We need a big brother to the hobby servo, for people who build humanoid robots, arms, exoskeletons and guided vehicles. Small servos are far too weak for their joints, and industrial actuators don't fit their frames. It should peak at 1,200 kg·cm (117.7 N·m), give 29.4 N·m continuously, turn 240°/s unloaded and swing 120°. Some customers will drive a linkage from a hole 50 mm out on the horn, so the shaft has to take that pull at full torque. The joint must know its angle at power-up without homing, and lost motion should stay under 1 mm at 100 mm from the axis. People must be able to push the arm by hand with the power off. Holding a load without power isn't needed.

It drops into the frames our customers already have: an opening of 100 × 49 mm, with four 7.5 mm bolt holes on 117 × 25 mm around it. Keep it within 150 mm long over everything, 110 mm below the plate and 65 mm above it. The horns have the 25-tooth, 16 mm servo spline and an M6 centre screw. Stay under 2 kg. Supply is 24 to 32 V, fused at 30 A. Commands come as servo pulses, TTL serial or RS-485. The harnesses end in an XT60 and a four-pole M8 connector.

It has to work from −40 to 85 °C and meet IP42. We expect to sell about 400 a year. This is a premium product, so strength in that opening comes before cost, but don't spend on tooling that 400 a year can't pay back.

# The design

**What 117.7 N·m does inside a 49 mm opening**

The opening sets the body at 98.7 × 48 mm. With about 2.5 mm of wall each side, the last gear can be 42.25 mm over its tips. Its pitch diameter is 41.25 mm, so at peak torque the teeth carry 117.7 / 0.0206 / cos 25° = 6.3 kN. A linkage at 50 mm pulls the shaft sideways with 117.7 / 0.05 = 2.35 kN. These two forces size the gears, the bearings and the shaft.

**Four spur stages**

240°/s is 40 rpm. A 40 mm brushless motor, 42 mm long and wound for 370 rpm/V, suits a ratio near 212. A worm would give much of that in one stage, but nobody could push the arm back through it.

Three spur stages would need about 6:1 each. The last pinion would then be only 6.9 mm across its pitch circle, and contact pressure at the pitch point would be about 3,200 MPa. Case-hardened steel stands about 2,400 under static load. Four stages allow a gentle last step of 33/13 with a 16.25 mm pinion, which brings the pitch point to about 2,260 MPa and the worst point of contact to an estimated 2,350.

The train is 80/17 × 59/12 × 47/13 × 33/13 = 212.3. Modules grow from 0.4 to 1.25 and face widths from 3.5 to 18 mm as the torque rises. All gears are 16MnCr5, hobbed and case-hardened.

**Folding the train over the motor**

The four centre distances add up to 93.5 mm. In a straight row the gears would need about 118 mm of length, so the train folds back on itself. The motor stands at the far end, the first gear lies towards the middle, the second is back over the motor, the third is in the middle again and the output is at the other end.

Standing the motor beside the output gear, at the same level, would leave about 9 mm of length for three more shafts. Standing it under the output shaft would fit, but would take the place of the angle sensor, which must see the shaft's lower end. With the motor at the far end, sensor and boards share the room beside and below it.

**An output shaft held close to its load**

The output gear lies directly under the upper bearing, so torque has a short way to the horn. The lower bearings sit 44 mm below the upper one. At the upper bearing the tooth force gives 6.3 × 29.1/43.9 = 4.2 kN and the linkage, at mid-spline, 2.35 × 59.5/43.9 = 3.2 kN. Together that is 7.4 kN. A thin ball bearing with a 20 mm bore is rated at about 2.3 kN, so a drawn-cup needle bearing HK 2010, rated at 8.2, goes there. Two 6902 ball bearings share the 3.0 kN below. The third gear runs in two closed BK 1210 needle cups, and the two fast gears in small ball bearings.

Shaft and gear are one piece. The weakest section is the spline's 13.6 mm root round the M6 thread, with 250 MPa of shear at peak. That leaves out the linkage's bending and the notch effect of the grooves.

With firmware limits alone, a fault could overbend an exoskeleton wearer's joint. In 120° of travel the far side of the output gear never reaches its pinion, so 14 of the 33 teeth are milled away there, after hardening. A rib of the top cover stands in the gap and stops the shaft 3° past either end of its range. At peak torque it takes 117.7 / 0.0174 = 6.8 kN on 18 × 1.9 mm, or about 200 MPa, and the alloy yields at 276. As the rib acts on the output shaft itself, it still holds if a tooth breaks.

**Wheels pressed on pinions**

On the intermediate gears the pinion's teeth start right at the wheel's face or hub, where a hob couldn't run out if the two were one piece. Each wheel is therefore separate, pressed on a ground seat and keyed by a hexagon. Friction alone is estimated to hold 74, 38 and 8 N·m, against 48, 14 and 2.9 at peak.

**Play, cold and heat**

At −40 °C the aluminium case shrinks more than the steel: 28.75 mm × 11 × 10⁻⁶ × 60 K draws the last pair 0.02 mm together. The three slower meshes are hobbed with 0.06 mm of backlash and the motor's with 0.07, so they stay free. Seen at the output, the teeth give 0.27°. Hardening distortion and bearing play may bring it to 0.46°, or 0.8 mm at 100 mm. At 85 °C the case grows more than the gears, which adds about 0.08°, or 0.14 mm.

**A milled case in three parts and a deck**

At 400 a year, die-casting tools wouldn't pay, and the bearing seats would need machining anyway. The case is milled from 6061-T6 and anodised. The top cover has the mounting ears and the upper bearing seats of the three slower shafts. The middle case holds the motor in a close bore that takes its heat. The bottom cover closes the board room.

The lower bearings of those shafts need a separate deck, because the second wheel lies under their level and the third above it. Dowels tie the deck to the middle case and to the top cover.

Two rubber gaskets in 1.2 mm rebates seal the seams, and an O-ring seals the shaft. A third gasket, 0.8 mm thick, lies under the outside lead's flange, as the 0.3 mm of play round the lead's neck would let water in. A lip seal round the magnet holder keeps gear grease away from the boards.

**Motor torque and current**

With 87 % efficiency, peak torque asks 117.7 / (212.3 × 0.87) = 0.64 N·m of the motor. It gives 0.77 at 30 A. The controller limits current both when driving and when braking, since the gears have no reserve for the rest. Should it fail, comparators on the power board, wired straight to the motor's current shunts, turn the gate drivers off. Continuous torque takes 0.16 N·m, about 6 A.

**Boards and leads**

A magnet on the output shaft's lower end faces an absolute angle sensor, so no homing is needed. Sensor, control and power boards all hang in the middle case, and the bottom cover presses a thermal pad against the power board. No wire enters the gear room.

The 5 V Hall lead and the 3.3 V angle sensor have connectors of different series, so they can't be swapped. The outside lead plugs into the power board through a window in the bottom cover. Its head is sunk inside the outline, so it passes the opening, and its tails end in the XT60 and M8 plugs.

**Assembly and service**

The motor and first gear go into the middle case. The deck follows with its bearings and the second gear clipped in, then the third gear and the output shaft, with the gap in its teeth towards the end wall. The top cover comes down over the spline, and the deck's dowels guide it before any journal enters a bearing. The boards go in from below. Four screws open the bottom cover for service, after the outside lead is unscrewed and unplugged.

**Check against the brief**

- Peak torque with the 50 mm linkage: missed as drawn, and to be tested once resized. What has been calculated holds, but with too little reserve: flanks are at 2,350 of 2,400 MPa, if the load spreads evenly over the teeth, and the upper bearing at 7.4 of 8.2 kN, where a drawn cup should be rated at three times its load. The two slowest gear pairs must be wider and the output's needle cup longer, and the third gear, at 4.6 of 6.2 kN, needs needle bearings with solid rings, since no drawn cup for its 12 mm journals is strong enough. Whether the 18.9 mm free below the plate and 7.6 above are enough for all this must still be laid out. Bending at the tooth roots and fatigue of the spline have to be worked out as well. The current limit must never fail, so the comparators are a second one, independent of the controller. They are to be tested.
- Continuous torque: the motor has the torque. Heat is to be tested, with about 11 W estimated in a case without vents.
- Speed: to be tested. 24 × 370 / 212.3 = 41.8 rpm, or 251°/s, which leaves only 4 % for friction. If that's too little, the motor needs a faster winding, for which its 0.77 N·m against 0.64 leaves room.
- Travel of 120°: met, as the rib leaves 2 × 63° = 126°. The firmware limits, 3° before it at either end, are to be tested. The shock of a hit at full speed has to be worked out, for the gears, the upper bearing and the rib itself. With the motor merely pushing against the rib at peak torque, that bearing carries 8.2 kN, which is all it's rated for. As the horn goes on in 25 positions and wearers differ, the manual must also demand stops in the exoskeleton's own frame.
- Angle at power-up: to be tested. An absolute sensor gives it, but its circuit isn't drawn here.
- Lost motion: 0.8 mm estimated, and 0.94 at 85 °C, to be tested. If it exceeds 1 mm, the last pair must be ground after hardening, with less backlash.
- Pushing by hand: spur gears allow it. The force is to be tested.
- Opening and bolts: met, with a 98.7 × 48 mm body and holes on 117 × 25 mm.
- Room: met as drawn, 135.5 mm long, 91.1 below the plate and 57.4 above.
- Horn: spline and thread are as asked, but the V-shaped grooves must be tried with a customer's horn before a lot is cut.
- Mass: open. As drawn it is estimated at 1.7 to 1.8 kg, but the bigger gears and bearings and a taller case could use up the rest.
- Supply, commands and connectors: the connectors are as asked. Supply and commands are to be tested, since circuits and firmware aren't part of this program.
- −40 to 85 °C and IP42: to be tested. The weakest seal is the outside lead's gasket, which has only 0.9 mm to press on above and below the window.
- Cost: not costed. Milling and hobbing need no moulds or dies, but the outside lead's head needs a mould, and the many ground seats are dear. Whether 400 a year pay the mould back has to be worked out from a quote.

**Before release**

The model that follows doesn't have the bigger gears and bearings yet. Three things hold up its release:
1. Resize gears and bearings, for the load at the stop too, and check room and mass.
2. Work out the shock at the stop, and the strength of tooth roots and spline.
3. Set the second current limit, and test it with the first disabled.

design.py (build123d, millimetres) builds the pieces and their assembly, and ends with product, the parts list, where each made piece names the folder of its shop programs. Its other words: bodies: what moves as one, the first standing still; joins: how the copies of a body hold; joints: a tree, each at 0 in the pose drawn; flexible: thin and springy; couples: gears, screws, belts and cables; cables: drawn only; order: each copy with the way it comes from, and how far; show: about six seconds of the product at work; stands: false if it is held, hung or bolted down; mounted: what a wall, door or bench holds; yearly: how many are made in a year; spec: the ratings, loads, sizes and flows of such a product; drives: what moves each axis. Part 1 of 2:

FILE: design.py
"""Brushless position servo, 1,200 kg cm: four spur stages in a milled three-part case."""
import math
from typing import NamedTuple

from build123d import *

# Heights named _Z are measured from the base; each piece is built about its own origin.

# ---- Case
LENGTH, WIDTH, TOP_Z = 98.7, 48, 131.1
END, SIDE = LENGTH / 2, WIDTH / 2
LOW_SEAM_Z, TOP_SEAM_Z = 35, 91.1
CORNER_R, BASE_CORNER_R = 3, 2.5
EAR_LONG, EAR_THICK, EAR_R = 18.4, 11.5, 4
EAR_HOLE_D, EAR_HOLE_PITCH = 7.5, (117, 25)  # mounting face for four bolts
GUSSET_W, GUSSET_HIGH, GUSSET_LOW, GUSSET_R = 4.5, 14, 4.5, 3
SCREW_INSET = 3.8
RECESS_Z, RECESS_R, RECESS_BLEND = TOP_Z - 10, 3.8, 3
TOP_CHAMFER, LEAD_IN = 1.4, 0.4
BOSS_D, BOSS_Z, BOSS_CHAMFER, BOSS_BORE = 32, TOP_Z + 3.5, 0.6, 17.4
STRIP_W, STRIP_Z, STRIP_END, STRIP_BLEND = 22, TOP_Z + 2.5, 37, 10
SLIT_SIDE, SLIT_END, SLIT_H = 76, 24, 1.2  # where the gasket rebate opens between the corner pads
GROOVES, GROOVE_Z, GROOVE_PITCH, GROOVE_W, GROOVE_DEEP = 10, 44, 4, 0.8, 0.8
STEP_Z, STEP_LONG, SLOPE_R = 14, 6, 6
WALL, ROOM_R, SMALL_R, PILOT_PLAY = 3.5, 5.5, 3.5, 0.04
GASKET_T, GASKET_SET_BACK, GASKET_WEB, GASKET_R = 1.5, 0.3, 2.2, 1  # the web leaves room to bulge in its rebate
LIP_H, LIP_W, LIP_GAP = 3, 1.5, 20  # spigot under the middle case
BREAK_STOP = 3.2  # the small chamfers of ears and strip end this far from a wall
PRESSURE_ANGLE, LEAD_ANGLE = 25, 20  # of all teeth, and of the cones that enter seals and needles


class Gear(NamedTuple):
    module: float
    teeth: int
    shift: float
    tip_d: float  # leaves a land of 0.35 module or more
    backlash: float = 0.03  # this gear's half of its mesh's; the teeth stay as hardened, and run free in a cold case

    @property
    def pitch_d(self):
        return self.module * self.teeth

    @property
    def base_d(self):
        return self.pitch_d * math.cos(math.radians(PRESSURE_ANGLE))

    @property
    def root_d(self):
        return self.module * (self.teeth - 2.5 + 2 * self.shift)

    def half_tooth(self, r):
        """Half the angle that a tooth spans at radius r, in degrees."""
        a = math.radians(PRESSURE_ANGLE)
        b = math.acos(min(1, self.base_d / 2 / r))
        thick = self.module * (math.pi / 2 + 2 * self.shift * math.tan(a)) - self.backlash
        return math.degrees(thick / self.pitch_d + math.tan(a) - a - math.tan(b) + b)


class Bearing(NamedTuple):
    bore: float
    outside: float
    wide: float
    land: float  # outside of the inner ring
    shoulder: float  # inside of the seat's floor, which bears on the outer ring only
    press: float

    @property
    def seat(self):
        return round(self.outside - self.press, 3)

    @property
    def ball_d(self):
        return 0.3 * (self.outside - self.bore)


class Cup(NamedTuple):
    """A drawn-cup needle bearing, which runs on the hardened shaft."""
    bore: float
    outside: float
    wide: float
    end: float  # thickness of a closed end
    press: float

    @property
    def seat(self):
        return round(self.outside - self.press, 3)


class Joint(NamedTuple):
    """A wheel on its pinion: pressed on a plain ground seat up to the teeth, and keyed by a hexagon beyond the seat."""
    d: float
    press: float
    flats: float
    hex_long: float


def centre_distance(pinion, wheel):
    return round((pinion.pitch_d + wheel.pitch_d) / 2, 2)


# ---- Gear train: 80/17 x 59/12 x 47/13 x 33/13 = 212.3, so 8,500 rpm at the motor give 40 rpm
# Flank pressure at the innermost single contact, at stall: 1,350, 2,180, 2,320 and 2,350 MPa of 2,400 allowed; half of that at rated torque.
MOTOR_PINION, FIRST_WHEEL = Gear(0.4, 17, 0.5, 7.9, 0.035), Gear(0.4, 80, -0.5, 32.4, 0.035)
FIRST_PINION, SECOND_WHEEL = Gear(0.6, 12, 0.5, 8.8), Gear(0.6, 59, -0.5, 36)
SECOND_PINION, THIRD_WHEEL = Gear(0.8, 13, 0.6, 12.65), Gear(0.8, 47, -0.6, 38.25)
THIRD_PINION, OUTPUT_WHEEL = Gear(1.25, 13, 0.6, 19.8), Gear(1.25, 33, -0.6, 42.25)
OUTPUT_X = SIDE - END
THIRD_X = OUTPUT_X + centre_distance(THIRD_PINION, OUTPUT_WHEEL)
SECOND_X = THIRD_X + centre_distance(SECOND_PINION, THIRD_WHEEL)
FIRST_X = SECOND_X - centre_distance(FIRST_PINION, SECOND_WHEEL)
MOTOR_X = FIRST_X + centre_distance(MOTOR_PINION, FIRST_WHEEL)
TIP_ROOM, PRESS, HEX_PLAY = 0.4, 0.02, 0.06
# By friction alone these hold 74, 38 and 8 N m; stall asks 48, 14 and 2.9.
THIRD_JOINT, SECOND_JOINT, FIRST_JOINT = Joint(14.4, 0.045, 12.3, 3), Joint(9, 0.02, 7.5, 4), Joint(6, 0.02, 5, 1.8)

# ---- Levels inside, from the top down
CEILING_Z = 121.1  # of the gear room
OUTPUT_WHEEL_Z, OUTPUT_WHEEL_W = 102.4, 18
THIRD_WHEEL_Z, THIRD_WHEEL_W = 89.9, 12
DECK_Z, DECK_T = 73.6, 20
DECK_TOP_Z = DECK_Z + DECK_T
WELL_Z, WELL_XS = 89.4, (-17, 23.5)  # the deck's floor under the third wheel
OUTPUT_Z, SECOND_BEARING_Z, FIRST_Z = 75.2, 79.7, 59.8  # undersides of their lower bearings
SECOND_WHEEL_Z, SECOND_WHEEL_W = 67.1, 6
FIRST_WHEEL_Z, FIRST_WHEEL_W = 63.1, 3.5
FLOOR_Z, MOTOR_FACE_Z = 62.1, 58.6  # the motor's mounting plate
LEDGE_Z = 55.6  # carries the encoder board and the spacers
SHELF_Z, BED_Z, PAD_Z, SUMP_Z = 16, 4.3, 3.8, 2.3  # bottom cover
WIDE_CHAMBER, END_CHAMBER = (15.5, 40.6), (32.3, 25)  # x and diameter of rooms that only save weight

# ---- Bearings: six ball bearings, and needle cups at the three heaviest places
# Load at stall, with the worst pull of a 50 mm horn, against the static rating, in kN:
#   output   upper HK 2010  7.4 of 8.2    lower 2 x 6902  3.0 of 4.5
#   third    upper BK 1210  4.6 of 6.2    lower BK 1210   3.9 of 6.2
#   second   upper 608      1.1 of 1.37   lower 6902      1.5 of 2.25
#   first    upper 625      0.48 of 0.67  lower 6700      0.27 of 0.43
HK2010, BK1210 = Cup(20, 26, 10, 0, 0.03), Cup(12, 16, 10, 1.7, 0.025)
B6902, B608 = Bearing(15, 28, 7, 19.2, 24, 0.02), Bearing(8, 22, 7, 12.5, 18, 0.02)
B625, B6700 = Bearing(5, 16, 5, 8.5, 10, 0.015), Bearing(10, 15, 3, 11.2, 13.6, 0.01)
SLIDE, HUB_SLIDE = 0.01, 0.02  # journals slide into their inner rings; a hub grows by 0.01 on its pinion
NEEDLE_PLAY, BALL_PLAY, CUP_SINK, SEAT_RELIEF, END_PLAY = 0.03, 0.1, 0.1, 0.3, 0.2
LOW_CUP_Z, HIGH_CUP_Z = WELL_Z - BK1210.wide, CEILING_Z + CUP_SINK
THRUST_WASHER, SHIM = (20.2, 32, 0.5), (20, 27.85, 0.2)  # bore, outside, thickness; the shim parts the output's two outer rings
OUTPUT_BEARING_ZS = (OUTPUT_Z, OUTPUT_Z + B6902.wide + SHIM[2])

# ---- Shafts
SPLINE_TEETH, SPLINE_D, SPLINE_ROOT_D, SPLINE_V, SPLINE_FLAT = 25, 16, 13.6, 60, 0.2  # servo horn spline 25T, 16 mm, with straight V flanks
SHAFT_TOP_Z, SPLINE_Z, SPLINE_CHAMFER = TOP_Z + 17.4, BOSS_Z + 0.5, 0.9
HORN_THREAD, HORN_TAP_DEEP, HORN_CHAMFER = 6, 10, 0.4  # M6 for the horn screw
SHANK_D, OUTPUT_SHOULDER_Z = 17, 130.9  # the shank is ground under the O-ring
SEAL_CORD, SEAL_GROOVE_D, SEAL_GROOVE_W, SEAL_Z = 1.5, 19.6, 1.9, 132.75  # 13 % of squeeze, the groove filled to 72 %
OUTPUT_BORE_DEEP = 42  # the shaft is hollow up to where the torque leaves its wheel
PINION_OVER = 0.2  # the third pinion's teeth pass the output wheel's
STOP_TURN, STOP_TEETH, STOP_R = 63, 14, 2  # a rib of the top cover stops the output wheel 3 degrees past its travel, in a gap of 14 teeth
STOP_GAP = STOP_TEETH * 180 / OUTPUT_WHEEL.teeth  # degrees to each side, so that it ends between two teeth
SECOND_SHOULDER_D, SECOND_SHANK_D, FIRST_SHOULDER_D = 17.5, 9.3, 10.9
CLIP_GROOVE_D, CLIP_GROOVE_W, CLIP_T, CLIP_LAND = 14.3, 1.1, 1, 1.4  # groove for a circlip DIN 471 15 x 1
EDGE, ROOT_R, RELIEF_WS, RELIEF_DEEP = 0.3, 0.6, (0.6, 1), 0.2  # chamfers, shoulder radii and grinding reliefs of the shafts

# ---- Motor and angle sensor
MOTOR_D, MOTOR_LONG, MOTOR_PILOT, MOTOR_PCD = 40, 42, (14, 2), 25
MOTOR_SHAFT_D, MOTOR_FLAT, MOTOR_PINION_W, MOTOR_PLAY, MOTOR_TAP_DEEP = 4, 0.4, 4, 0.1, 6
MAGNET_D, MAGNET_T, MAGNET_Z = 6, 2.5, LEDGE_Z + 3
HOLDER_D, HOLDER_CONE, HOLDER_SPIGOT, HOLDER_HOLE_D, GLUE_GAP = 9, 0.7, (7.5, 6), 10, 0.05
GREASE_SEAL_D, GREASE_SEAL_W, GREASE_SEAL_TIGHT = 13, 3, 0.15  # lip seal G 9 x 13 x 3 between gears and boards

# ---- Fastenings: thread -> pitch, clearance hole, head diameter, hexagon socket
THREADS = {2.5: (0.45, 2.7, 4.5, 2), 3: (0.5, 3.4, 5.5, 2.5), 4: (0.7, 4.3, 7, 3), 6: (1, 6.6, 10, 5)}
TOP_SCREW = (4, 40)  # length
BOTTOM_SCREW, BOTTOM_HEAD_Z, HEAD_BORE_D = (3, 25), STEP_Z + 3.5, 6
DECK_SCREW, DECK_SCREW_AT = (3, 25), (-13.8, 16.5)
MOTOR_SCREW, BOARD_SCREW, INLET_SCREW, BUTTON_HEAD = (4, 8), (3, 6), (2.5, 6), (5.7, 1.65, 2)
DOWEL_D, DOWEL_LONG, DOWEL_DRILL, DRILL_POINT, REAMER_ROOM = 4, 28, 3.8, 140, 0.7
CASE_DOWEL_AT, CASE_DOWEL_Z = (-37.5, 13.4), DECK_Z - 8  # from the middle case into the deck
DECK_DOWEL_AT, DECK_DOWEL_Z = (34, 16.5), DECK_TOP_Z - 10  # from the deck into the top cover, which they guide before any journal enters
DOWEL_HOLE_Z = DECK_DOWEL_Z + DOWEL_LONG + 0.5
SPACER_LONG, LONG_SPACER, END_SPACER, SPACER_FLATS, SPACER_STUD = 12, 35, 25, 5, 5

# ---- Boards: all three hang in the middle case, so that no lead crosses the lower seam
BOARD_T, BOARD_GAP, BOARD_R = 1.6, 0.7, 2
BAY_END = MOTOR_X - MOTOR_D / 2 - 2  # the middle case's room for the boards
SENSOR_POCKET, SENSOR_POCKET_Z = (-43, -13, 19), 69  # from x, to x, width; its ceiling
ENCODER_W, ENCODER_SCREW_Y = 14, 14.5
CONTROL_END, STACK_AT, CONTROL_AT, POWER_AT = -6.5, (-35.5, 12.8), (-10.3, 14.5), (7.5, 16)  # holes of both boards, and of each alone
BED_XS, PAD_SIZE, PAD_X, PAD_T = (-14, 4.2), (15.5, 30), -4.8, 2
ENCODER_BOARD_Z = LEDGE_Z - BOARD_T
CONTROL_BACK_Z = LEDGE_Z - SPACER_LONG
CONTROL_FACE_Z = CONTROL_BACK_Z - BOARD_T
POWER_FACE_Z = CONTROL_FACE_Z - LONG_SPACER
POWER_BOARD_Z = POWER_FACE_Z - BOARD_T

# ---- Connectors
PORT_X, PORT_WALL, PORT_W, PORT_R, PORT_PLAY = 30, 4, 43, 2, 0.3  # the lead's recess in the slope
LEAD_SOCKET, LEAD_DEEP = (5.2, 13.6, 14), 6  # Amass XT30 (2+2), lying on the power board's edge
LEAD_NECK, LEAD_FLANGE, LEAD_BOOT = (14.4, 6, 2.8), (27, 8.4, 2), (15, 7, 3)  # the head that is moulded on the lead's plug
LEAD_GASKET_T, LEAD_GASKET_ROOM = 0.8, 0.6  # as cut, and as pressed under the flange
INLET_SCREW_PITCH, INLET_SCREW_HOLE = 21.5, 3
SUPPLY_PIN_X, SUPPLY_PIN_YS, PIN_HOLE = 13.7, (-4.1, 0.9), 2  # plus, minus
TAIL_X, TAIL_TOP_Z, TAIL_R, TAIL_D = 56, 86, 10, 3  # the lead's two tails lie folded up under the far ear
INLET_Y, INLET_BODY, INLET_DEEP, INLET_PITCH = -2, (15.8, 8.2, 24), 8, 7.2  # Amass XT60H plug
SIGNAL_Y, SIGNAL_BODY, SIGNAL_THREAD = 13, (10, 26), (8, 8)  # M8 plug, IEC 61076-2-104
GH_PITCH, GH_SOCKET, GH_PLUG_OUT, LINK_WAYS = 1.25, (4.05, 4.25), 3, 15  # JST GH: length and thickness of a socket
# The Hall lead has a series and a pin count of its own, so the 3.3 V encoder cannot be plugged into its 5 V socket.
HALL_WAYS, HALL_SOCKET, HALL_PLUG_OUT, HALL_INSET = 6, (4.7, 8, 5.35), 2, 2  # Molex Pico-Clasp 202396, latched; its mouth from the board's edge
PHASE_PITCH, PHASE_SOCKET, PHASE_PLUG_OUT, PHASE_X = 3.5, (5.3, 13.6, 8), 9, -16.5  # Amass MR30
LINK_XS, SENSOR_Y, HALL_Y = (-41, -29), 5.4, -5.4  # sockets on the boards
PHASE_WIRE_D, SIGNAL_CABLE_D = 2.3, 2
PORT_Z = POWER_FACE_Z + LEAD_SOCKET[0] / 2
PORT_BACK_X = PORT_X - PORT_WALL

UP = (Align.CENTER, Align.CENTER, Align.MIN)
DOWN = (Align.CENTER, Align.CENTER, Align.MAX)


def pair(x, y):
    return [(x, -y), (x, y)]


def corners(x, y):
    return pair(-x, y) + pair(x, y)


def polar(r, degrees):
    return r * math.cos(math.radians(degrees)), r * math.sin(math.radians(degrees))


CASE_SCREWS = corners(END - SCREW_INSET, SIDE - SCREW_INSET)
EAR_HOLES = corners(EAR_HOLE_PITCH[0] / 2, EAR_HOLE_PITCH[1] / 2)
DECK_SCREWS, CASE_DOWELS, DECK_DOWELS = pair(*DECK_SCREW_AT), pair(*CASE_DOWEL_AT), pair(*DECK_DOWEL_AT)
MOTOR_SCREWS = pair(MOTOR_X, MOTOR_PCD / 2)
ENCODER_SCREWS = pair(OUTPUT_X, ENCODER_SCREW_Y)
STACK_HOLES, CONTROL_HOLES, POWER_HOLES = pair(*STACK_AT), pair(*CONTROL_AT), pair(*POWER_AT)
INLET_SCREW_YS = (-INLET_SCREW_PITCH / 2, INLET_SCREW_PITCH / 2)
UPPER_SEATS = ((OUTPUT_X, HK2010, HIGH_CUP_Z + HK2010.wide), (THIRD_X, BK1210, HIGH_CUP_Z + BK1210.wide), (SECOND_X, B608, CEILING_Z + B608.wide))
LOWER_SEATS = ((OUTPUT_X, B6902, OUTPUT_Z), (SECOND_X, B6902, SECOND_BEARING_Z))

# Tapped holes: thread, and how far the screw goes in
TOP_TAP = (TOP_SCREW[0], TOP_SCREW[1] - (RECESS_Z - TOP_SEAM_Z))
BOTTOM_TAP = (BOTTOM_SCREW[0], BOTTOM_SCREW[1] - (LOW_SEAM_Z - BOTTOM_HEAD_Z))
DECK_TAP = (DECK_SCREW[0], DECK_SCREW[1] - (WELL_Z - DECK_Z))
LEDGE_TAP = (BOARD_SCREW[0], SPACER_STUD)
HORN_TAP = (HORN_THREAD, HORN_TAP_DEEP)


def tap_sizes(thread, engaged):
    """Drill diameter, depth of the thread and depth of the drilled hole."""
    pitch = THREADS[thread][0]
    return round(thread - pitch, 2), round(engaged + 1.7 * pitch, 1), round(engaged + 3.5 * pitch, 1)


# ================================================================ outlines

def octagon_corners(inset, diagonal=None):
    """The outline of the seams, which passes inside the corner pads, set in from the outside."""
    nx, ny = SIDE - SLIT_END / 2, END - SLIT_SIDE / 2
    reach = nx * END + ny * SLIT_END / 2 - math.hypot(nx, ny) * (inset - 0.2 if diagonal is None else diagonal)
    x, y = END - inset, SIDE - inset
    xs, ye = (reach - ny * y) / nx, (reach - nx * x) / ny
    return [(x, ye), (xs, y), (-xs, y), (-x, ye), (-x, -ye), (-xs, -y), (xs, -y), (x, -ye)]


def octagon(inset, r=0, diagonal=None):
    with BuildSketch() as sketch:
        Polygon(*octagon_corners(inset, diagonal), align=None)
        if r:
            fillet(sketch.vertices(), r)
    return sketch.sketch


def rebate():
    return octagon(0, diagonal=0)


def room(inset=0):
    return octagon(WALL + inset, ROOM_R)


def cut_off(outline, x, r):
    """An outline up to x, with the two new corners rounded."""
    with BuildSketch() as sketch:
        add(outline)
        with Locations((x, 0)):
            Rectangle(LENGTH, LENGTH, align=(Align.MIN, Align.CENTER), mode=Mode.SUBTRACT)
        fillet(sketch.vertices().group_by(Axis.X)[-1], r)
    return sketch.sketch


def crown():
    """The top cover above the screws: each corner is scalloped round its screw head."""
    notch = 2 * (SCREW_INSET + RECESS_R)
    with BuildSketch() as sketch:
        Rectangle(LENGTH, WIDTH)
        with Locations(*corners(END, SIDE)):
            RectangleRounded(notch, notch, RECESS_R, mode=Mode.SUBTRACT)
        fillet([v for v in sketch.vertices() if math.isclose(abs(v.X), END) or math.isclose(abs(v.Y), SIDE)], RECESS_BLEND)
    return sketch.sketch


def strip():
    """The boss and the raised strip over the gear shafts."""
    with BuildSketch() as sketch:
        with Locations((OUTPUT_X, 0)):
            Circle(BOSS_D / 2)
        with Locations(((OUTPUT_X + STRIP_END) / 2, 0)):
            SlotOverall(STRIP_END - OUTPUT_X, STRIP_W)
        fillet([v for v in sketch.vertices() if math.isclose(abs(v.Y), STRIP_W / 2) and v.X < 0], STRIP_BLEND)
    return sketch.sketch


def boss():
    with BuildSketch() as sketch:
        with Locations((OUTPUT_X, 0)):
            Circle(BOSS_D / 2)
    return sketch.sketch


def ears():
    with BuildSketch() as sketch:
        RectangleRounded(2 * (END + EAR_LONG), WIDTH, EAR_R)
    return sketch.sketch


def gusset_plan():
    with BuildSketch() as sketch:
        RectangleRounded(LENGTH, WIDTH, CORNER_R)
        Rectangle(2 * (END + EAR_LONG), GUSSET_W)
        fillet([v for v in sketch.vertices() if math.isclose(abs(v.X), END) and abs(v.Y) < GUSSET_W], GUSSET_R)
    return sketch.sketch


def gusset_side():
    tip, low, high = END + EAR_LONG, EAR_THICK + GUSSET_LOW, EAR_THICK + GUSSET_HIGH
    with BuildSketch() as sketch:
        Polygon((-tip, 0), (tip, 0), (tip, low), (END, high), (-END, high), (-tip, low), align=None)
        fillet(sketch.vertices().group_by(Axis.Y)[1], GUSSET_R)
    return sketch.sketch


def base_side():
    with BuildSketch() as sketch:
        Polygon((-END, 0), (END - STEP_LONG - STEP_Z, 0), (END - STEP_LONG, STEP_Z), (END, STEP_Z), (END, LOW_SEAM_Z), (-END, LOW_SEAM_Z), align=None)
        fillet(sketch.vertices().group_by(Axis.Y)[0].sort_by(Axis.X)[-1], SLOPE_R)
    return sketch.sketch


def chambers(*circles):
    """Round rooms in a row along x, as (centre, diameter), with the cusps between them rounded."""
    with BuildSketch() as sketch:
        for x, d in circles:
            with Locations((x, 0)):
                Circle(d / 2 + CORNER_R)
        offset(amount=-CORNER_R)
    return sketch.sketch


def stop_sector(inner, outer, half):
    """Part of a ring about the origin, between two radii and as many degrees to each side of -x."""
    with BuildSketch() as sketch:
        with BuildLine():
            ThreePointArc(*[polar(outer, 180 + way * half) for way in (-1, 0, 1)])
            Line(polar(outer, 180 + half), polar(inner, 180 + half))
            ThreePointArc(*[polar(inner, 180 + way * half) for way in (1, 0, -1)])
            Line(polar(inner, 180 - half), polar(outer, 180 - half))
        make_face()
    return sketch.sketch


def upper_gear_room():
    """The rib that stops the output wheel is left standing at the end wall."""
    with BuildSketch() as sketch:
        add(chambers((OUTPUT_X, OUTPUT_WHEEL.tip_d + 2 * TIP_ROOM), (THIRD_X, WIDE_CHAMBER[1]), WIDE_CHAMBER, END_CHAMBER))
        add(Pos(OUTPUT_X, 0) * stop_sector(THRUST_WASHER[1] / 2 + TIP_ROOM, SIDE, STOP_GAP - STOP_TURN), mode=Mode.SUBTRACT)
        fillet(sketch.vertices().sort_by(Axis.X)[:2], STOP_R)
    return sketch.sketch


def lower_gear_room():
    return chambers((FIRST_X, FIRST_WHEEL.tip_d + 2 * TIP_ROOM), WIDE_CHAMBER, (SECOND_X, SECOND_WHEEL.tip_d + 2 * TIP_ROOM))


def board_bay():
    return cut_off(room(LIP_W), BAY_END, ROOM_R)


def pocket(start, stop, wide, r):
    """A rounded rectangle on the centre line, between two places along x."""
    with BuildSketch() as sketch:
        with Locations(((start + stop) / 2, 0)):
            RectangleRounded(stop - start, wide, r)
    return sketch.sketch


def sensor_pocket():
    return pocket(*SENSOR_POCKET, ROOM_R)


def lip_gaps():
    """The spigot is left out where the motor's seat comes close to it."""
    with BuildSketch() as sketch:
        with Locations((MOTOR_X, 0)):
            Rectangle(LIP_GAP, WIDTH)
            Rectangle(END - MOTOR_X, LIP_GAP, align=(Align.MIN, Align.CENTER))
    return sketch.sketch


def pad_outline(more=0):
    with BuildSketch() as sketch:
        RectangleRounded(PAD_SIZE[0] + 2 * more, PAD_SIZE[1] + 2 * more, SMALL_R + more)
    return sketch.sketch


def lead_neck(play=0):
    """Seen along x, about the lead's middle."""
    wide, high, r = LEAD_NECK
    with BuildSketch() as sketch:
        RectangleRounded(wide + 2 * play, high + 2 * play, r + play)
    return sketch.sketch


def port_recess():
    with BuildSketch() as sketch:
        with Locations((PORT_X, 0)):
            RectangleRounded(END - PORT_X + 2 * PORT_R, PORT_W, PORT_R, align=(Align.MIN, Align.CENTER))
    return sketch.sketch


def bottom_pockets():
    """The bottom cover's inside: outline and floor of each level."""
    return [(room(), SHELF_Z),
            (cut_off(room(), PORT_BACK_X, SMALL_R), BED_Z),
            (Pos(PAD_X, 0) * pad_outline(0.3), PAD_Z),
            (cut_off(room(), BED_XS[0], SMALL_R), SUMP_Z),
            (pocket(BED_XS[1], PORT_BACK_X, WIDTH - 2 * WALL, SMALL_R), SUMP_Z)]


def hexagon(flats, r=ROOT_R):
    with BuildSketch() as sketch:
        RegularPolygon(flats / 2, 6, major_radius=False)
        fillet(sketch.vertices(), r)
    return sketch.sketch


def flatted(play=0):
    """The motor shaft's end, with its flat toward +x."""
    with BuildSketch() as sketch:
        Circle((MOTOR_SHAFT_D + play) / 2)
        with Locations(((MOTOR_SHAFT_D + play) / 2 - MOTOR_FLAT, 0)):
            Rectangle(MOTOR_SHAFT_D, MOTOR_SHAFT_D, align=(Align.MIN, Align.CENTER), mode=Mode.SUBTRACT)
    return sketch.sketch


def teeth(gear):
    """An involute gear's outline, with a tooth on +x."""
    root, base, tip, step = gear.root_d / 2, gear.base_d / 2, gear.tip_d / 2, 360 / gear.teeth
    first, last = (math.sqrt(max(0, r ** 2 - base ** 2)) for r in (root, tip))
    arcs = 2 if gear.teeth < 50 else 1
    radii = [math.hypot(base, first + (last - first) * (k / arcs / 2) ** 0.8) for k in range(2 * arcs + 1)]
    with BuildSketch() as sketch:
        with BuildLine():
            for k in range(gear.teeth):
                for way in (-1, 1):
                    flank = [polar(r, k * step + way * gear.half_tooth(r)) for r in radii]
                    for n in range(arcs):
                        ThreePointArc(*flank[2 * n:2 * n + 3])
                    if base > root:
                        Line(polar(root, k * step + way * gear.half_tooth(root)), flank[0])
                ThreePointArc(*[polar(tip, k * step + way * gear.half_tooth(tip)) for way in (-1, 0, 1)])
                ThreePointArc(*[polar(root, (k + 0.5) * step + way * (step / 2 - gear.half_tooth(root))) for way in (-1, 0, 1)])
        make_face()
    return sketch.sketch


# ================================================================ turned shapes

class Step(NamedTuple):
    """One diameter of a shaft, up to the height `to`."""
    d: float
    to: float
    ground: bool = False
    edge: float = EDGE
    seat: bool = False
    cone: int = 0  # the end, -1 or 1, whose edge is a slender cone

    @property
    def relief_w(self):
        return RELIEF_WS[self.d > 10]


def shaft_outline(steps, stock=0):
    """(r, z) up the outside from z = 0: free edges are chamfered, and a ground seat has a relief at its shoulder."""
    points, z = [], 0
    for k, step in enumerate(steps):
        r = step.d / 2 + stock * step.ground
        ends = []
        for other, at, way in ((k - 1, z, 1), (k + 1, step.to, -1)):
            inner, cone = 0 <= other < len(steps), step.cone == -way
            rise = ((steps[other].d if inner else 0) - step.d) / 2
            cut = min(step.edge, -rise, EDGE if inner and not cone else step.edge)
            if rise > 0.5 and step.ground:
                floor = step.d / 2 - RELIEF_DEEP
                ends.append([(floor, at), (floor, at + way * step.relief_w), (r, at + way * step.relief_w)])
            elif cut > 0.15:
                foot = max(step.d / 2 - cut, step.d / 2 + rise + stock * (inner and steps[other].ground))
                ends.append([(foot, at), (r, at + way * (r - foot) / math.tan(math.radians(LEAD_ANGLE if cone else 45)))])
            elif 0 < -rise < 0.15:
                ends.append([(step.d / 2 + rise, at), (r, at + way * 2 * EDGE)])
            else:
                ends.append([(r, at)])
        points += [p for p in ends[0] + ends[1][::-1] if not points or math.dist(p, points[-1]) > 1e-6]
        z = step.to
    return points


def root_corners(steps):
    """(r, z) of the shoulders that are rounded: those that no part is seated against."""
    low = [(min(a, b), a.to) for a, b in zip(steps, steps[1:]) if abs(a.d - b.d) > 2]
    return [(step.d / 2, z) for step, z in low if not step.ground and not step.seat]


def bore_outline(steps, stock=0):
    """(r, z) up a wheel's bore from z = 0, chamfered at both mouths; a ground seat has a relief at its floor."""
    points, z = [], 0
    for step in steps:
        r, relief = step.d / 2 - stock * step.ground, step.d / 2 + RELIEF_DEEP
        points += [(relief, z), (relief, z + step.relief_w), (r, z + step.relief_w)] if step.ground else [(r, z)]
        points.append((r, step.to))
        z = step.to
    low, high = steps[0].d / 2 + steps[0].edge, steps[-1].d / 2 + steps[-1].edge
    return [(low, 0), (points[0][0], low - points[0][0]), *points[1:-1], (points[-1][0], z - high + points[-1][0]), (high, z)]


def turned(outside, bore=None):
    """The section to revolve about z."""
    inside = bore_outline(bore) if bore else [(0, 0), (0, outside[-1].to)]
    with BuildSketch(Plane.XZ) as sketch:
        Polygon(*shaft_outline(outside), *inside[::-1], align=None)
        if rounded := [v for v in sketch.vertices() if any(math.dist((v.X, v.Y), p) < 0.001 for p in root_corners(outside))]:
            fillet(rounded, ROOT_R)
    return sketch.sketch


def from_base(base, *steps):
    return [step._replace(d=round(step.d, 3), to=round(step.to - base, 3)) for step in steps]


def spigot(joint, z0, z1):
    """A pinion's blank for the hexagon, and its seat."""
    return Step(joint.d - 0.15, z0 + joint.hex_long, seat=True), Step(joint.d + joint.press, z1, True)


def wheel_bore(joint, long):
    """The hole that is broached, and the seat."""
    return [Step(round(joint.flats - 0.2, 1), joint.hex_long, edge=0.4), Step(joint.d, long, True)]


OUTPUT_WHEEL_TOP_Z, THIRD_WHEEL_TOP_Z, FIRST_WHEEL_TOP_Z = OUTPUT_WHEEL_Z + OUTPUT_WHEEL_W, THIRD_WHEEL_Z + THIRD_WHEEL_W, FIRST_WHEEL_Z + FIRST_WHEEL_W
THIRD_Z = LOW_CUP_Z + BK1210.end + END_PLAY / 2
MOTOR_PINION_Z = FIRST_WHEEL_TOP_Z - MOTOR_PINION_W
CLIP_Z = SECOND_BEARING_Z + B6902.wide + 0.05
SECOND_HUB_Z = CLIP_Z + CLIP_GROOVE_W + CLIP_LAND
HOLDER_LONG = OUTPUT_Z - MAGNET_Z

# Nothing above the output wheel is thinner than the spline; at stall the shank under the O-ring sees 120 MPa of shear, the spline's core 250.
OUTPUT_STEPS = from_base(
    OUTPUT_Z, Step(B6902.bore - SLIDE, OUTPUT_BEARING_ZS[1] + B6902.wide, True), Step(SHANK_D, OUTPUT_WHEEL_Z, edge=0),
    Step(OUTPUT_WHEEL.tip_d, OUTPUT_WHEEL_TOP_Z), Step(HK2010.bore, OUTPUT_SHOULDER_Z, True, cone=1),
    Step(SHANK_D, BOSS_Z, True, (SHANK_D - SPLINE_D) / 2, cone=1), Step(SPLINE_D, SHAFT_TOP_Z, edge=SPLINE_CHAMFER))
THIRD_STEPS = from_base(
    THIRD_Z, Step(BK1210.bore, THIRD_WHEEL_Z, True), *spigot(THIRD_JOINT, THIRD_WHEEL_Z, THIRD_WHEEL_TOP_Z),
    Step(THIRD_PINION.tip_d, OUTPUT_WHEEL_TOP_Z + PINION_OVER), Step(BK1210.bore, HIGH_CUP_Z + BK1210.wide - BK1210.end - END_PLAY / 2, True))
SECOND_STEPS = from_base(
    SECOND_WHEEL_Z, *spigot(SECOND_JOINT, SECOND_WHEEL_Z, SECOND_HUB_Z), Step(SECOND_PINION.tip_d, OUTPUT_WHEEL_Z, edge=0.2),
    Step(SECOND_SHANK_D, CEILING_Z - END_PLAY, edge=0), Step(B608.bore - SLIDE, CEILING_Z + B608.wide - END_PLAY, True))
FIRST_STEPS = from_base(
    FIRST_Z, *spigot(FIRST_JOINT, FIRST_Z, FIRST_WHEEL_TOP_Z), Step(FIRST_PINION.tip_d, DECK_Z - END_PLAY, edge=0.2),
    Step(B625.bore - SLIDE, DECK_Z + B625.wide - END_PLAY, True))
THIRD_WHEEL_STEPS = [Step(THIRD_WHEEL.tip_d, THIRD_WHEEL_W)]
SECOND_WHEEL_STEPS = from_base(
    SECOND_WHEEL_Z, Step(SECOND_WHEEL.tip_d, SECOND_WHEEL_Z + SECOND_WHEEL_W, edge=0.2), Step(SECOND_SHOULDER_D, SECOND_BEARING_Z, edge=0),
    Step(B6902.bore - HUB_SLIDE, CLIP_Z, True, edge=0), Step(CLIP_GROOVE_D, CLIP_Z + CLIP_GROOVE_W),
    Step(B6902.bore - HUB_SLIDE, SECOND_HUB_Z - CLIP_LAND / 2, True, edge=0), Step(B6902.bore - HUB_SLIDE, SECOND_HUB_Z, True))
FIRST_WHEEL_STEPS = from_base(
    FIRST_Z, Step(B6700.bore - HUB_SLIDE, FIRST_Z + B6700.wide, True), Step(FIRST_SHOULDER_D, FIRST_WHEEL_Z, edge=0, seat=True),
    Step(FIRST_WHEEL.tip_d, FIRST_WHEEL_TOP_Z, edge=0.2))
THIRD_WHEEL_BORE = wheel_bore(THIRD_JOINT, THIRD_WHEEL_W)
SECOND_WHEEL_BORE = wheel_bore(SECOND_JOINT, SECOND_WHEEL_STEPS[-1].to)
FIRST_WHEEL_BORE = wheel_bore(FIRST_JOINT, FIRST_WHEEL_STEPS[-1].to)
MOTOR_PINION_STEPS = [Step(MOTOR_PINION.tip_d, MOTOR_PINION_W, edge=0.2)]
MOTOR_PINION_BORE = [Step(MOTOR_SHAFT_D - 2 * MOTOR_FLAT, MOTOR_PINION_W, edge=0.7)]
HOLDER_STEPS = [Step(HOLDER_D, HOLDER_LONG, edge=HOLDER_CONE, cone=-1), Step(HOLDER_SPIGOT[0] - GLUE_GAP, HOLDER_LONG + HOLDER_SPIGOT[1], seat=True)]


def toothed(gear, steps):
    """A gear, and the heights between which a piece carries its teeth."""
    k = [step.d for step in steps].index(gear.tip_d)
    return gear, steps[k - 1].to if k else 0, steps[k].to


def tooth_gaps(gear, z0, z1):
    """What the hob takes away between two heights, and of the fillets beside them."""
    outline = teeth(gear)
    with BuildPart() as gaps:
        with BuildSketch(Plane.XY.offset(z0 - ROOT_R)):
            Circle(gear.tip_d / 2 + 1)
            add(outline, mode=Mode.SUBTRACT)
        extrude(amount=z1 - z0 + 2 * ROOT_R)
    return gaps.part


def flats(joint, z0):
    """What the mill takes away round a pinion's hexagon."""
    with BuildPart() as waste:
        with BuildSketch(Plane.XY.offset(z0)):
            Circle(joint.d)
            add(hexagon(joint.flats - HEX_PLAY), mode=Mode.SUBTRACT)
        extrude(amount=joint.hex_long)
    return waste.part


def flute():
    """One V groove of the spline, on +x; it ends in the cutter's cone."""
    long = SHAFT_TOP_Z + 1 - SPLINE_Z
    with BuildPart() as groove:
        with BuildSketch(Plane.YZ.offset(SPLINE_ROOT_D / 2)):
            with Locations((0, SPLINE_Z - OUTPUT_Z + long / 2)):
                SlotOverall(long, SPLINE_FLAT, rotation=90)
        extrude(amount=(SHANK_D - SPLINE_ROOT_D) / 2, taper=-SPLINE_V / 2)
    return groove.part


def hole(d, deep, lead_in=0):
    """A hole down from z = 0, with its chamfer."""
    with BuildPart() as tool:
        Cylinder(d / 2, deep, align=DOWN)
        if lead_in:
            Cone(d / 2, d / 2 + lead_in, lead_in, align=DOWN)
    return tool.part


def drilled(d, deep):
    """A blind hole down from z = 0 that ends in the drill's point."""
    with BuildPart() as tool:
        Cylinder(d / 2, deep, align=DOWN)
        with Locations((0, 0, -deep)):
            Cone(0, d / 2, d / 2 / math.tan(math.radians(DRILL_POINT / 2)), align=DOWN)
    return tool.part


def tapped(thread, engaged):
    """A blind thread down from z = 0, with the drilled hole under it."""
    drill_d, thread_deep, drill_deep = tap_sizes(thread, engaged)
    with BuildPart() as tool:
        Cylinder(thread / 2, thread_deep, align=DOWN)
        add(drilled(drill_d, drill_deep))
    return tool.part


def reamed(d, deep):
    """A blind reamed hole down from z = 0, with the drilled hole under it."""
    with BuildPart() as tool:
        Cylinder(d / 2, deep, align=DOWN)
        add(drilled(DOWEL_DRILL, deep + REAMER_ROOM))
    return tool.part


def sink(tool, places, z, below=False):
    """Copies of a hole at each place, entering at height z from above or from below."""
    return [Location((x, y, z), (180 * below, 0, 0)) * tool for x, y in places]


def prism(outline, z0, z1):
    with BuildPart() as tool:
        with BuildSketch(Plane.XY.offset(z0)):
            add(outline)
        extrude(amount=z1 - z0)
    return tool.part


def broken_edge(outline, z, wall):
    """What a small chamfer takes off an outline's edge at height z, up to near a wall that rises there."""
    with BuildPart() as kept:
        add(prism(outline, z - 1, z))
        chamfer(kept.edges().group_by(Axis.Z)[-1], EDGE)
    with BuildPart() as waste:
        add(prism(outline, z - 1, z))
        add([kept.part, prism(offset(wall, BREAK_STOP, mode=Mode.PRIVATE), z - 1, z)], mode=Mode.SUBTRACT)
    return waste.part


# ================================================================ case

def make_top_cover():
    """Origin in the middle of the upper seam."""
    z = TOP_SEAM_Z
    with BuildPart() as cover:
        # Gussets, ears and body
        extrude(Plane.XZ * gusset_side(), amount=SIDE, both=True)
        add(prism(gusset_plan(), 0, TOP_Z - z), mode=Mode.INTERSECT)
        extrude(ears(), amount=EAR_THICK)
        with BuildSketch():
            RectangleRounded(LENGTH, WIDTH, CORNER_R)
        extrude(amount=RECESS_Z - z)
        add(prism(crown(), RECESS_Z - z, TOP_Z - z))
        chamfer(cover.faces().sort_by(Axis.Z)[-1].edges(), TOP_CHAMFER)
        # Strip and boss
        add(prism(strip(), TOP_Z - z, STRIP_Z - z))
        add(prism(boss(), STRIP_Z - z, BOSS_Z - z))
        chamfer(cover.faces().sort_by(Axis.Z)[-1].edges(), BOSS_CHAMFER)
        add([broken_edge(strip(), STRIP_Z - z, boss()), broken_edge(ears(), EAR_THICK, gusset_plan())], mode=Mode.SUBTRACT)
        # Mounting holes and screw holes
        add(sink(hole(EAR_HOLE_D, EAR_THICK, LEAD_IN), EAR_HOLES, EAR_THICK), mode=Mode.SUBTRACT)
        add(sink(hole(THREADS[TOP_SCREW[0]][1], RECESS_Z - z), CASE_SCREWS, RECESS_Z - z), mode=Mode.SUBTRACT)
        # Recess for the deck, gear room, bearing seats, the O-ring's groove and dowel holes
        add(prism(room(), 0, DECK_TOP_Z - z), mode=Mode.SUBTRACT)
        add(prism(upper_gear_room(), 0, CEILING_Z - z), mode=Mode.SUBTRACT)
        for x, b, floor in UPPER_SEATS:
            add(sink(hole(b.seat, floor - CEILING_Z, LEAD_IN), [(x, 0)], CEILING_Z - z, True), mode=Mode.SUBTRACT)
        add(sink(hole(B608.shoulder, B608.wide + SEAT_RELIEF), [(SECOND_X, 0)], CEILING_Z - z, True), mode=Mode.SUBTRACT)
        add(sink(hole(BOSS_BORE, BOSS_Z - CEILING_Z, EDGE / 2), [(OUTPUT_X, 0)], BOSS_Z - z), mode=Mode.SUBTRACT)
        with Locations((OUTPUT_X, 0, SEAL_Z - z)):
            Cylinder(SEAL_GROOVE_D / 2, SEAL_GROOVE_W, mode=Mode.SUBTRACT)
        add(sink(reamed(DOWEL_D + PRESS, DOWEL_HOLE_Z - DECK_TOP_Z), DECK_DOWELS, DECK_TOP_Z - z, True), mode=Mode.SUBTRACT)
    return cover.part


def make_middle_case():
    """Origin in the middle of the lower seam."""
    z = LOW_SEAM_Z
    high = TOP_SEAM_Z - z
    with BuildPart() as case:
        with BuildSketch():
            RectangleRounded(LENGTH, WIDTH, CORNER_R)
        extrude(amount=high)
        # Cooling grooves
        with BuildSketch(*[Plane.XY.offset(GROOVE_Z - z + k * GROOVE_PITCH) for k in range(GROOVES)]):
            Rectangle(LENGTH + 2, WIDTH + 2)
            RectangleRounded(LENGTH - 2 * GROOVE_DEEP, WIDTH - 2 * GROOVE_DEEP, CORNER_R - GROOVE_DEEP, mode=Mode.SUBTRACT)
        extrude(amount=GROOVE_W / 2, both=True, mode=Mode.SUBTRACT)
        add(prism(rebate(), high - SLIT_H, high), mode=Mode.SUBTRACT)
        # From above: the deck's recess and the room of the two fast stages
        add(prism(room(), DECK_Z - z, high), mode=Mode.SUBTRACT)
        add(prism(lower_gear_room(), FLOOR_Z - z, high), mode=Mode.SUBTRACT)
        plate = FLOOR_Z - MOTOR_FACE_Z
        add(sink(hole(MOTOR_PILOT[0], plate), [(MOTOR_X, 0)], FLOOR_Z - z), mode=Mode.SUBTRACT)
        add(sink(hole(THREADS[MOTOR_SCREW[0]][1], plate), MOTOR_SCREWS, FLOOR_Z - z), mode=Mode.SUBTRACT)
        add(sink(hole(GREASE_SEAL_D, GREASE_SEAL_W, LEAD_IN), [(OUTPUT_X, 0)], DECK_Z - z), mode=Mode.SUBTRACT)
        add(sink(hole(HOLDER_HOLE_D, DECK_Z - SENSOR_POCKET_Z), [(OUTPUT_X, 0)], DECK_Z - z), mode=Mode.SUBTRACT)
        add(sink(hole(B6700.seat, FLOOR_Z - FIRST_Z, EDGE), [(FIRST_X, 0)], FLOOR_Z - z), mode=Mode.SUBTRACT)
        add(sink(hole(B6700.shoulder, SEAT_RELIEF), [(FIRST_X, 0)], FIRST_Z - z), mode=Mode.SUBTRACT)
        add(sink(reamed(DOWEL_D - PRESS, DECK_Z - CASE_DOWEL_Z), CASE_DOWELS, DECK_Z - z), mode=Mode.SUBTRACT)
        add(sink(tapped(*DECK_TAP), DECK_SCREWS, DECK_Z - z), mode=Mode.SUBTRACT)
        add(sink(tapped(*TOP_TAP), CASE_SCREWS, high), mode=Mode.SUBTRACT)
        # From below: spigot, motor seat and board bay
        add(prism(room(PILOT_PLAY), -LIP_H, 0))
        add(prism(lip_gaps(), -LIP_H, 0), mode=Mode.SUBTRACT)
        add(sink(hole(MOTOR_D + MOTOR_PLAY, MOTOR_FACE_Z - z + LIP_H), [(MOTOR_X, 0)], -LIP_H, True), mode=Mode.SUBTRACT)
        add(prism(board_bay(), -LIP_H, LEDGE_Z - z), mode=Mode.SUBTRACT)
        add(prism(sensor_pocket(), LEDGE_Z - z, SENSOR_POCKET_Z - z), mode=Mode.SUBTRACT)
        add(sink(tapped(*LEDGE_TAP), ENCODER_SCREWS + STACK_HOLES + CONTROL_HOLES, LEDGE_Z - z, True), mode=Mode.SUBTRACT)
        add(sink(tapped(*LEDGE_TAP), POWER_HOLES, -LIP_H, True), mode=Mode.SUBTRACT)
        add(sink(tapped(*BOTTOM_TAP), CASE_SCREWS, 0, True), mode=Mode.SUBTRACT)
    return case.part


def make_bottom_cover():
    """Origin in the middle of the base."""
    with BuildPart() as cover:
        with BuildSketch():
            RectangleRounded(LENGTH, WIDTH, BASE_CORNER_R)
        extrude(amount=LOW_SEAM_Z)
        extrude(Plane.XZ * base_side(), amount=SIDE, both=True, mode=Mode.INTERSECT)
        add(prism(rebate(), LOW_SEAM_Z - SLIT_H, LOW_SEAM_Z), mode=Mode.SUBTRACT)
        # Inside
        for outline, floor in bottom_pockets():
            add(prism(outline, floor, LOW_SEAM_Z), mode=Mode.SUBTRACT)
        # Sunk screws and the lead's port
        add(sink(hole(HEAD_BORE_D, BOTTOM_HEAD_Z), CASE_SCREWS, 0, True), mode=Mode.SUBTRACT)
        add(sink(hole(THREADS[BOTTOM_SCREW[0]][1], LOW_SEAM_Z), CASE_SCREWS, 0, True), mode=Mode.SUBTRACT)
        add(prism(port_recess(), 0, STEP_Z), mode=Mode.SUBTRACT)
        with BuildSketch(Plane.YZ.offset(PORT_X)):
            with Locations((0, PORT_Z)):
                add(lead_neck(PORT_PLAY))
            with Locations(*[(y, PORT_Z) for y in INLET_SCREW_YS]):
                Circle(INLET_SCREW[0] / 2)
        extrude(amount=-PORT_WALL, mode=Mode.SUBTRACT)
    return cover.part


def make_gear_deck():
    """Carries the lower bearings, and is the pilot between middle case and top cover"""
    with BuildPart() as deck:
        add(prism(room(PILOT_PLAY), 0, DECK_T))
        chamfer(deck.edges().group_by(Axis.Z)[0] + deck.edges().group_by(Axis.Z)[-1], LEAD_IN)
        for x, b, floor in LOWER_SEATS:
            add(sink(hole(b.seat, DECK_TOP_Z - floor, LEAD_IN), [(x, 0)], DECK_T), mode=Mode.SUBTRACT)
            add(sink(hole(b.shoulder, DECK_T), [(x, 0)], DECK_T), mode=Mode.SUBTRACT)
        # The well of the third wheel, its lower cup, and under that the first gear's upper bearing
        with BuildSketch(Plane.XY.offset(DECK_T)):
            with Locations((sum(WELL_XS) / 2, 0)):
                Rectangle(WELL_XS[1] - WELL_XS[0], WIDTH)
        extrude(amount=WELL_Z - DECK_TOP_Z, mode=Mode.SUBTRACT)
        add(sink(hole(BK1210.seat, BK1210.wide, LEAD_IN), [(THIRD_X, 0)], WELL_Z - DECK_Z), mode=Mode.SUBTRACT)
        add(sink(hole(B625.seat, B625.wide, LEAD_IN), [(FIRST_X, 0)], 0, True), mode=Mode.SUBTRACT)
        add(sink(hole(B625.shoulder, LOW_CUP_Z - DECK_Z), [(FIRST_X, 0)], 0, True), mode=Mode.SUBTRACT)
        # Dowel and screw holes
        add(sink(hole(DOWEL_D + PRESS, DECK_T), CASE_DOWELS, DECK_T), mode=Mode.SUBTRACT)
        add(sink(reamed(DOWEL_D - PRESS, DECK_TOP_Z - DECK_DOWEL_Z), DECK_DOWELS, DECK_T), mode=Mode.SUBTRACT)
        add(sink(hole(THREADS[DECK_SCREW[0]][1], DECK_T), DECK_SCREWS, DECK_T), mode=Mode.SUBTRACT)
    return deck.part


def make_gasket():
    with BuildPart() as gasket:
        add(prism(octagon(GASKET_SET_BACK, GASKET_R), 0, GASKET_T))
        add(prism(octagon(GASKET_SET_BACK + GASKET_WEB, GASKET_R), 0, GASKET_T), mode=Mode.SUBTRACT)
    return gasket.part


def make_lead_gasket():
    """Between the bottom cover and the lead's flange; drawn as cut."""
    with BuildPart() as gasket:
        with BuildSketch():
            RectangleRounded(LEAD_FLANGE[1], LEAD_FLANGE[0], LEAD_NECK[2])
            RectangleRounded(LEAD_NECK[1] + 0.2, LEAD_NECK[0] + 0.2, LEAD_NECK[2] + 0.1, mode=Mode.SUBTRACT)
            with Locations(*[(0, y) for y in INLET_SCREW_YS]):
                Circle(INLET_SCREW_HOLE / 2, mode=Mode.SUBTRACT)
        extrude(amount=LEAD_GASKET_T)
    return gasket.part


# ================================================================ gears and shafts

def make_output_shaft():
    """Output wheel, both journals and the spline in one piece."""
    with BuildPart() as shaft:
        revolve(turned(OUTPUT_STEPS))
        add(tooth_gaps(*toothed(OUTPUT_WHEEL, OUTPUT_STEPS)), mode=Mode.SUBTRACT)
        # The gap for the stop, milled after hardening so that the wheel stays round
        add(prism(stop_sector(THRUST_WASHER[1] / 2, SIDE, STOP_GAP), OUTPUT_WHEEL_Z - OUTPUT_Z - 1, OUTPUT_WHEEL_TOP_Z - OUTPUT_Z + 1), mode=Mode.SUBTRACT)
        groove = flute()
        with PolarLocations(0, SPLINE_TEETH):
            add(groove, mode=Mode.SUBTRACT)
        for tool in (tapped(*HORN_TAP), hole(HORN_THREAD, 1, HORN_CHAMFER)):
            add(sink(tool, [(0, 0)], OUTPUT_STEPS[-1].to), mode=Mode.SUBTRACT)
        # The bore, in whose mouth the magnet holder sits
        for tool in (drilled(HOLDER_SPIGOT[0], OUTPUT_BORE_DEEP), hole(HOLDER_SPIGOT[0], 1, EDGE)):
            add(sink(tool, [(0, 0)], 0, True), mode=Mode.SUBTRACT)
    return shaft.part


def pinion(gear, steps, joint, hexagon_z=0):
    with BuildPart() as part:
        revolve(turned(steps))
        add(tooth_gaps(*toothed(gear, steps)), mode=Mode.SUBTRACT)
        add(flats(joint, hexagon_z), mode=Mode.SUBTRACT)
    return part.part


def wheel(gear, steps, bore, joint):
    with BuildPart() as part:
        revolve(turned(steps, bore))
        add(tooth_gaps(*toothed(gear, steps)), mode=Mode.SUBTRACT)
        extrude(hexagon(joint.flats), amount=joint.hex_long, mode=Mode.SUBTRACT)
    return part.part


def make_third_pinion():
    """Its journals are the needles' races, and its two ends the thrust faces."""
    return pinion(THIRD_PINION, THIRD_STEPS, THIRD_JOINT, THIRD_STEPS[0].to)


def make_third_wheel():
    return wheel(THIRD_WHEEL, THIRD_WHEEL_STEPS, THIRD_WHEEL_BORE, THIRD_JOINT)


def make_second_pinion():
    """It passes through the lower bearing."""
    return pinion(SECOND_PINION, SECOND_STEPS, SECOND_JOINT)


def make_second_gear():
    """The second wheel; its hub is clipped into the lower bearing."""
    return wheel(SECOND_WHEEL, SECOND_WHEEL_STEPS, SECOND_WHEEL_BORE, SECOND_JOINT)


def make_first_pinion():
    return pinion(FIRST_PINION, FIRST_STEPS, FIRST_JOINT)


def make_first_wheel():
    """Its hub stands in the lower bearing."""
    return wheel(FIRST_WHEEL, FIRST_WHEEL_STEPS, FIRST_WHEEL_BORE, FIRST_JOINT)


def make_motor_pinion():
    with BuildPart() as part:
        revolve(turned(MOTOR_PINION_STEPS, MOTOR_PINION_BORE))
        add(tooth_gaps(MOTOR_PINION, 0, MOTOR_PINION_W), mode=Mode.SUBTRACT)
        add(prism(flatted(GLUE_GAP), 0, MOTOR_PINION_W), mode=Mode.SUBTRACT)
    return part.part

def make_magnet_holder():
    """It turns in the grease seal."""
    with BuildPart() as holder:
        revolve(turned(HOLDER_STEPS))
        add(sink(hole(MAGNET_D + GLUE_GAP, MAGNET_T), [(0, 0)], 0, True), mode=Mode.SUBTRACT)
    return holder.part


# ================================================================ boards

def board(outline, holes):
    with BuildPart() as bare:
        add(prism(outline, 0, BOARD_T))
        with Locations(*holes):
            Hole(THREADS[BOARD_SCREW[0]][1] / 2)
    return bare.part


def make_power_board():
    with BuildPart() as bare:
        add(board(cut_off(room(BOARD_GAP), PORT_BACK_X - BOARD_GAP, BOARD_R), STACK_HOLES + POWER_HOLES))
        with Locations(*[(PHASE_X, k * PHASE_PITCH) for k in (-1, 0, 1)], *[(SUPPLY_PIN_X, y) for y in SUPPLY_PIN_YS]):
            Hole(PIN_HOLE / 2)
    return bare.part


def make_control_board():
    """It hangs with its parts downward."""
    return board(cut_off(room(LIP_W + BOARD_GAP), CONTROL_END, BOARD_R), STACK_HOLES + CONTROL_HOLES)


def make_encoder_board():
    """Origin on the output axis."""
    with BuildSketch() as outline:
        RectangleRounded(ENCODER_W, WIDTH - 2 * (WALL + LIP_W + BOARD_GAP), BOARD_R)
    return board(outline.sketch, pair(0, ENCODER_SCREW_Y))


def make_thermal_pad():
    """Squeezed between the power stage and the bottom cover."""
    with BuildPart() as pad:
        extrude(pad_outline(), amount=PAD_T)
    return pad.part


# ================================================================ bought parts

def make_motor():
    """Can, stator and Hall sensors; origin on the mounting face."""
    with BuildPart() as motor:
        Cylinder(MOTOR_D / 2, MOTOR_LONG, align=DOWN)
        Cylinder((MOTOR_PILOT[0] - PRESS) / 2, MOTOR_PILOT[1], align=UP)
        chamfer(motor.edges().filter_by(GeomType.CIRCLE).group_by(SortBy.RADIUS)[-1] + motor.edges().group_by(Axis.Z)[-1], 0.6)
        add(sink(hole(MOTOR_SCREW[0], MOTOR_TAP_DEEP), pair(0, MOTOR_PCD / 2), 0), mode=Mode.SUBTRACT)
        add(sink(hole(MOTOR_SHAFT_D + 0.06, MOTOR_LONG), [(0, 0)], MOTOR_PILOT[1]), mode=Mode.SUBTRACT)
        with Locations((0, 0, -MOTOR_LONG / 2)):
            Cylinder(MOTOR_D / 4 + 0.3, MOTOR_LONG - 15, mode=Mode.SUBTRACT)
    return motor.part


def make_motor_rotor():
    with BuildPart() as rotor:
        Cylinder(MOTOR_SHAFT_D / 2, MOTOR_PINION_Z - MOTOR_FACE_Z, align=UP)
        add(prism(flatted(), MOTOR_PINION_Z - MOTOR_FACE_Z, FIRST_WHEEL_TOP_Z - MOTOR_FACE_Z))
        Cylinder(MOTOR_SHAFT_D / 2, MOTOR_LONG - 2.5, align=DOWN)
        with Locations((0, 0, -MOTOR_LONG / 2)):
            Cylinder(MOTOR_D / 4, MOTOR_LONG - 15.2)
        chamfer(rotor.edges().group_by(Axis.Z)[-1], EDGE)
    return rotor.part


def ring(bore, outside, wide, edge=0):
    with BuildPart() as part:
        Cylinder(outside / 2, wide, align=UP)
        if edge:
            chamfer(part.edges().filter_by(GeomType.CIRCLE), edge)
        Hole(bore / 2)
    return part.part


def ball_track(bearing, play=0):
    with BuildPart() as track:
        with Locations((0, 0, bearing.wide / 2)):
            Torus((bearing.bore + bearing.outside) / 4, (bearing.ball_d + play) / 2)
    return track.part


def make_inner_ring(bearing):
    with BuildPart() as part:
        add(ring(bearing.bore, bearing.land, bearing.wide))
        add(ball_track(bearing, BALL_PLAY), mode=Mode.SUBTRACT)
    return part.part


def make_outer_ring(bearing):
    """With the balls and their cage, as one ring"""
    with BuildPart() as part:
        add(ring(bearing.land + BALL_PLAY, bearing.outside, bearing.wide, EDGE))
        add(ball_track(bearing))
    return part.part


def make_cup(cup):
    """With its needles, as pressed in; a closed end lies at z = 0."""
    with BuildPart() as part:
        Cylinder(cup.outside / 2, cup.wide, align=UP)
        chamfer(part.edges().filter_by(GeomType.CIRCLE), LEAD_IN)
        add(sink(hole(cup.bore + NEEDLE_PLAY, cup.wide - cup.end, EDGE), [(0, 0)], cup.wide), mode=Mode.SUBTRACT)
    return part.part


def make_screw(d, length):
    """ISO 4762; origin under the head."""
    _, _, head_d, socket = THREADS[d]
    with BuildPart() as screw:
        Cylinder(head_d / 2, d, align=UP)
        fillet(screw.edges().group_by(Axis.Z)[-1], d / 8)
        Cylinder(d / 2, length, align=DOWN)
        chamfer(screw.edges().group_by(Axis.Z)[0], d / 10)
        with BuildSketch(Plane.XY.offset(d)):
            RegularPolygon(socket / 2, 6, major_radius=False)
        extrude(amount=-0.55 * d, mode=Mode.SUBTRACT)
    return screw.part


def make_button_screw(d, length):
    """ISO 7380; origin under the head."""
    head_d, high, socket = BUTTON_HEAD
    with BuildPart() as screw:
        with BuildSketch(Plane.XZ):
            with BuildLine():
                Polyline((head_d / 2, high / 6), (head_d / 2, 0), (d / 2, 0), (d / 2, -length), (0, -length), (0, high), (0.6 * socket, high))
                RadiusArc((0.6 * socket, high), (head_d / 2, high / 6), 1.2 * d)
            make_face()
        revolve()
        chamfer(screw.edges().group_by(Axis.Z)[0], d / 10)
        add(prism(hexagon(socket, 0.1), high / 3, high), mode=Mode.SUBTRACT)
    return screw.part


def make_pin(d, length, edge=LEAD_IN):
    with BuildPart() as pin:
        Cylinder(d / 2, length, align=UP)
        chamfer(pin.edges().filter_by(GeomType.CIRCLE), edge)
    return pin.part


def make_circlip():
    """DIN 471, as it sits in its groove."""
    r = CLIP_GROOVE_D / 2
    with BuildPart() as clip:
        with BuildSketch():
            with Locations((-0.5, 0)):
                Circle(r + 1.7)
            with Locations(*pair(r + 1.4, 2.6)):
                Circle(1.8)
                Circle(0.85, mode=Mode.SUBTRACT)
            Circle(r, mode=Mode.SUBTRACT)
            Rectangle(2 * r, 2, align=(Align.MIN, Align.CENTER), mode=Mode.SUBTRACT)
        extrude(amount=CLIP_T)
    return clip.part


def make_shaft_seal():
    with BuildPart() as seal:
        Torus((SHANK_D + SEAL_CORD) / 2, SEAL_CORD / 2)
    return seal.part


def make_grease_seal():
    """As made; its lip points up, toward the grease."""
    lip, rim, w = HOLDER_D / 2 - GREASE_SEAL_TIGHT, GREASE_SEAL_D / 2 + GREASE_SEAL_TIGHT / 3, GREASE_SEAL_W
    with BuildPart() as seal:
        with BuildSketch(Plane.XZ):
            Polygon((lip + 0.7, 0), (rim - EDGE, 0), (rim, EDGE), (rim, w), (rim - 0.7, w), (rim - 0.7, 0.8), (lip + 1.1, 0.8), (lip + 0.6, w - 0.4), (lip, w - 0.8), align=None)
        revolve()
    return seal.part


def make_spacer(long):
    """Stud up, thread down."""
    with BuildPart() as spacer:
        extrude(hexagon(SPACER_FLATS), amount=-long)
        Cylinder(BOARD_SCREW[0] / 2, SPACER_STUD, align=UP)
        add(sink(hole(BOARD_SCREW[0], BOARD_SCREW[1]), [(0, 0)], -long, True), mode=Mode.SUBTRACT)
    return spacer.part


def gh_size(ways):
    return GH_SOCKET[1], (ways - 1) * GH_PITCH + 4.5, GH_SOCKET[0]


def make_socket(size, floor=1):
    """A shroud that opens toward +z, with a key rib."""
    thick, wide, high = size
    with BuildPart() as socket:
        Box(thick, wide, high, align=UP)
        with Locations((0, 0, floor)):
            Box(thick - 1.2, wide - 1.2, high, align=UP, mode=Mode.SUBTRACT)
        with Locations((thick / 2 - 0.6, 0, 0)):
            Box(1, 1, high, align=UP)
    return socket.part
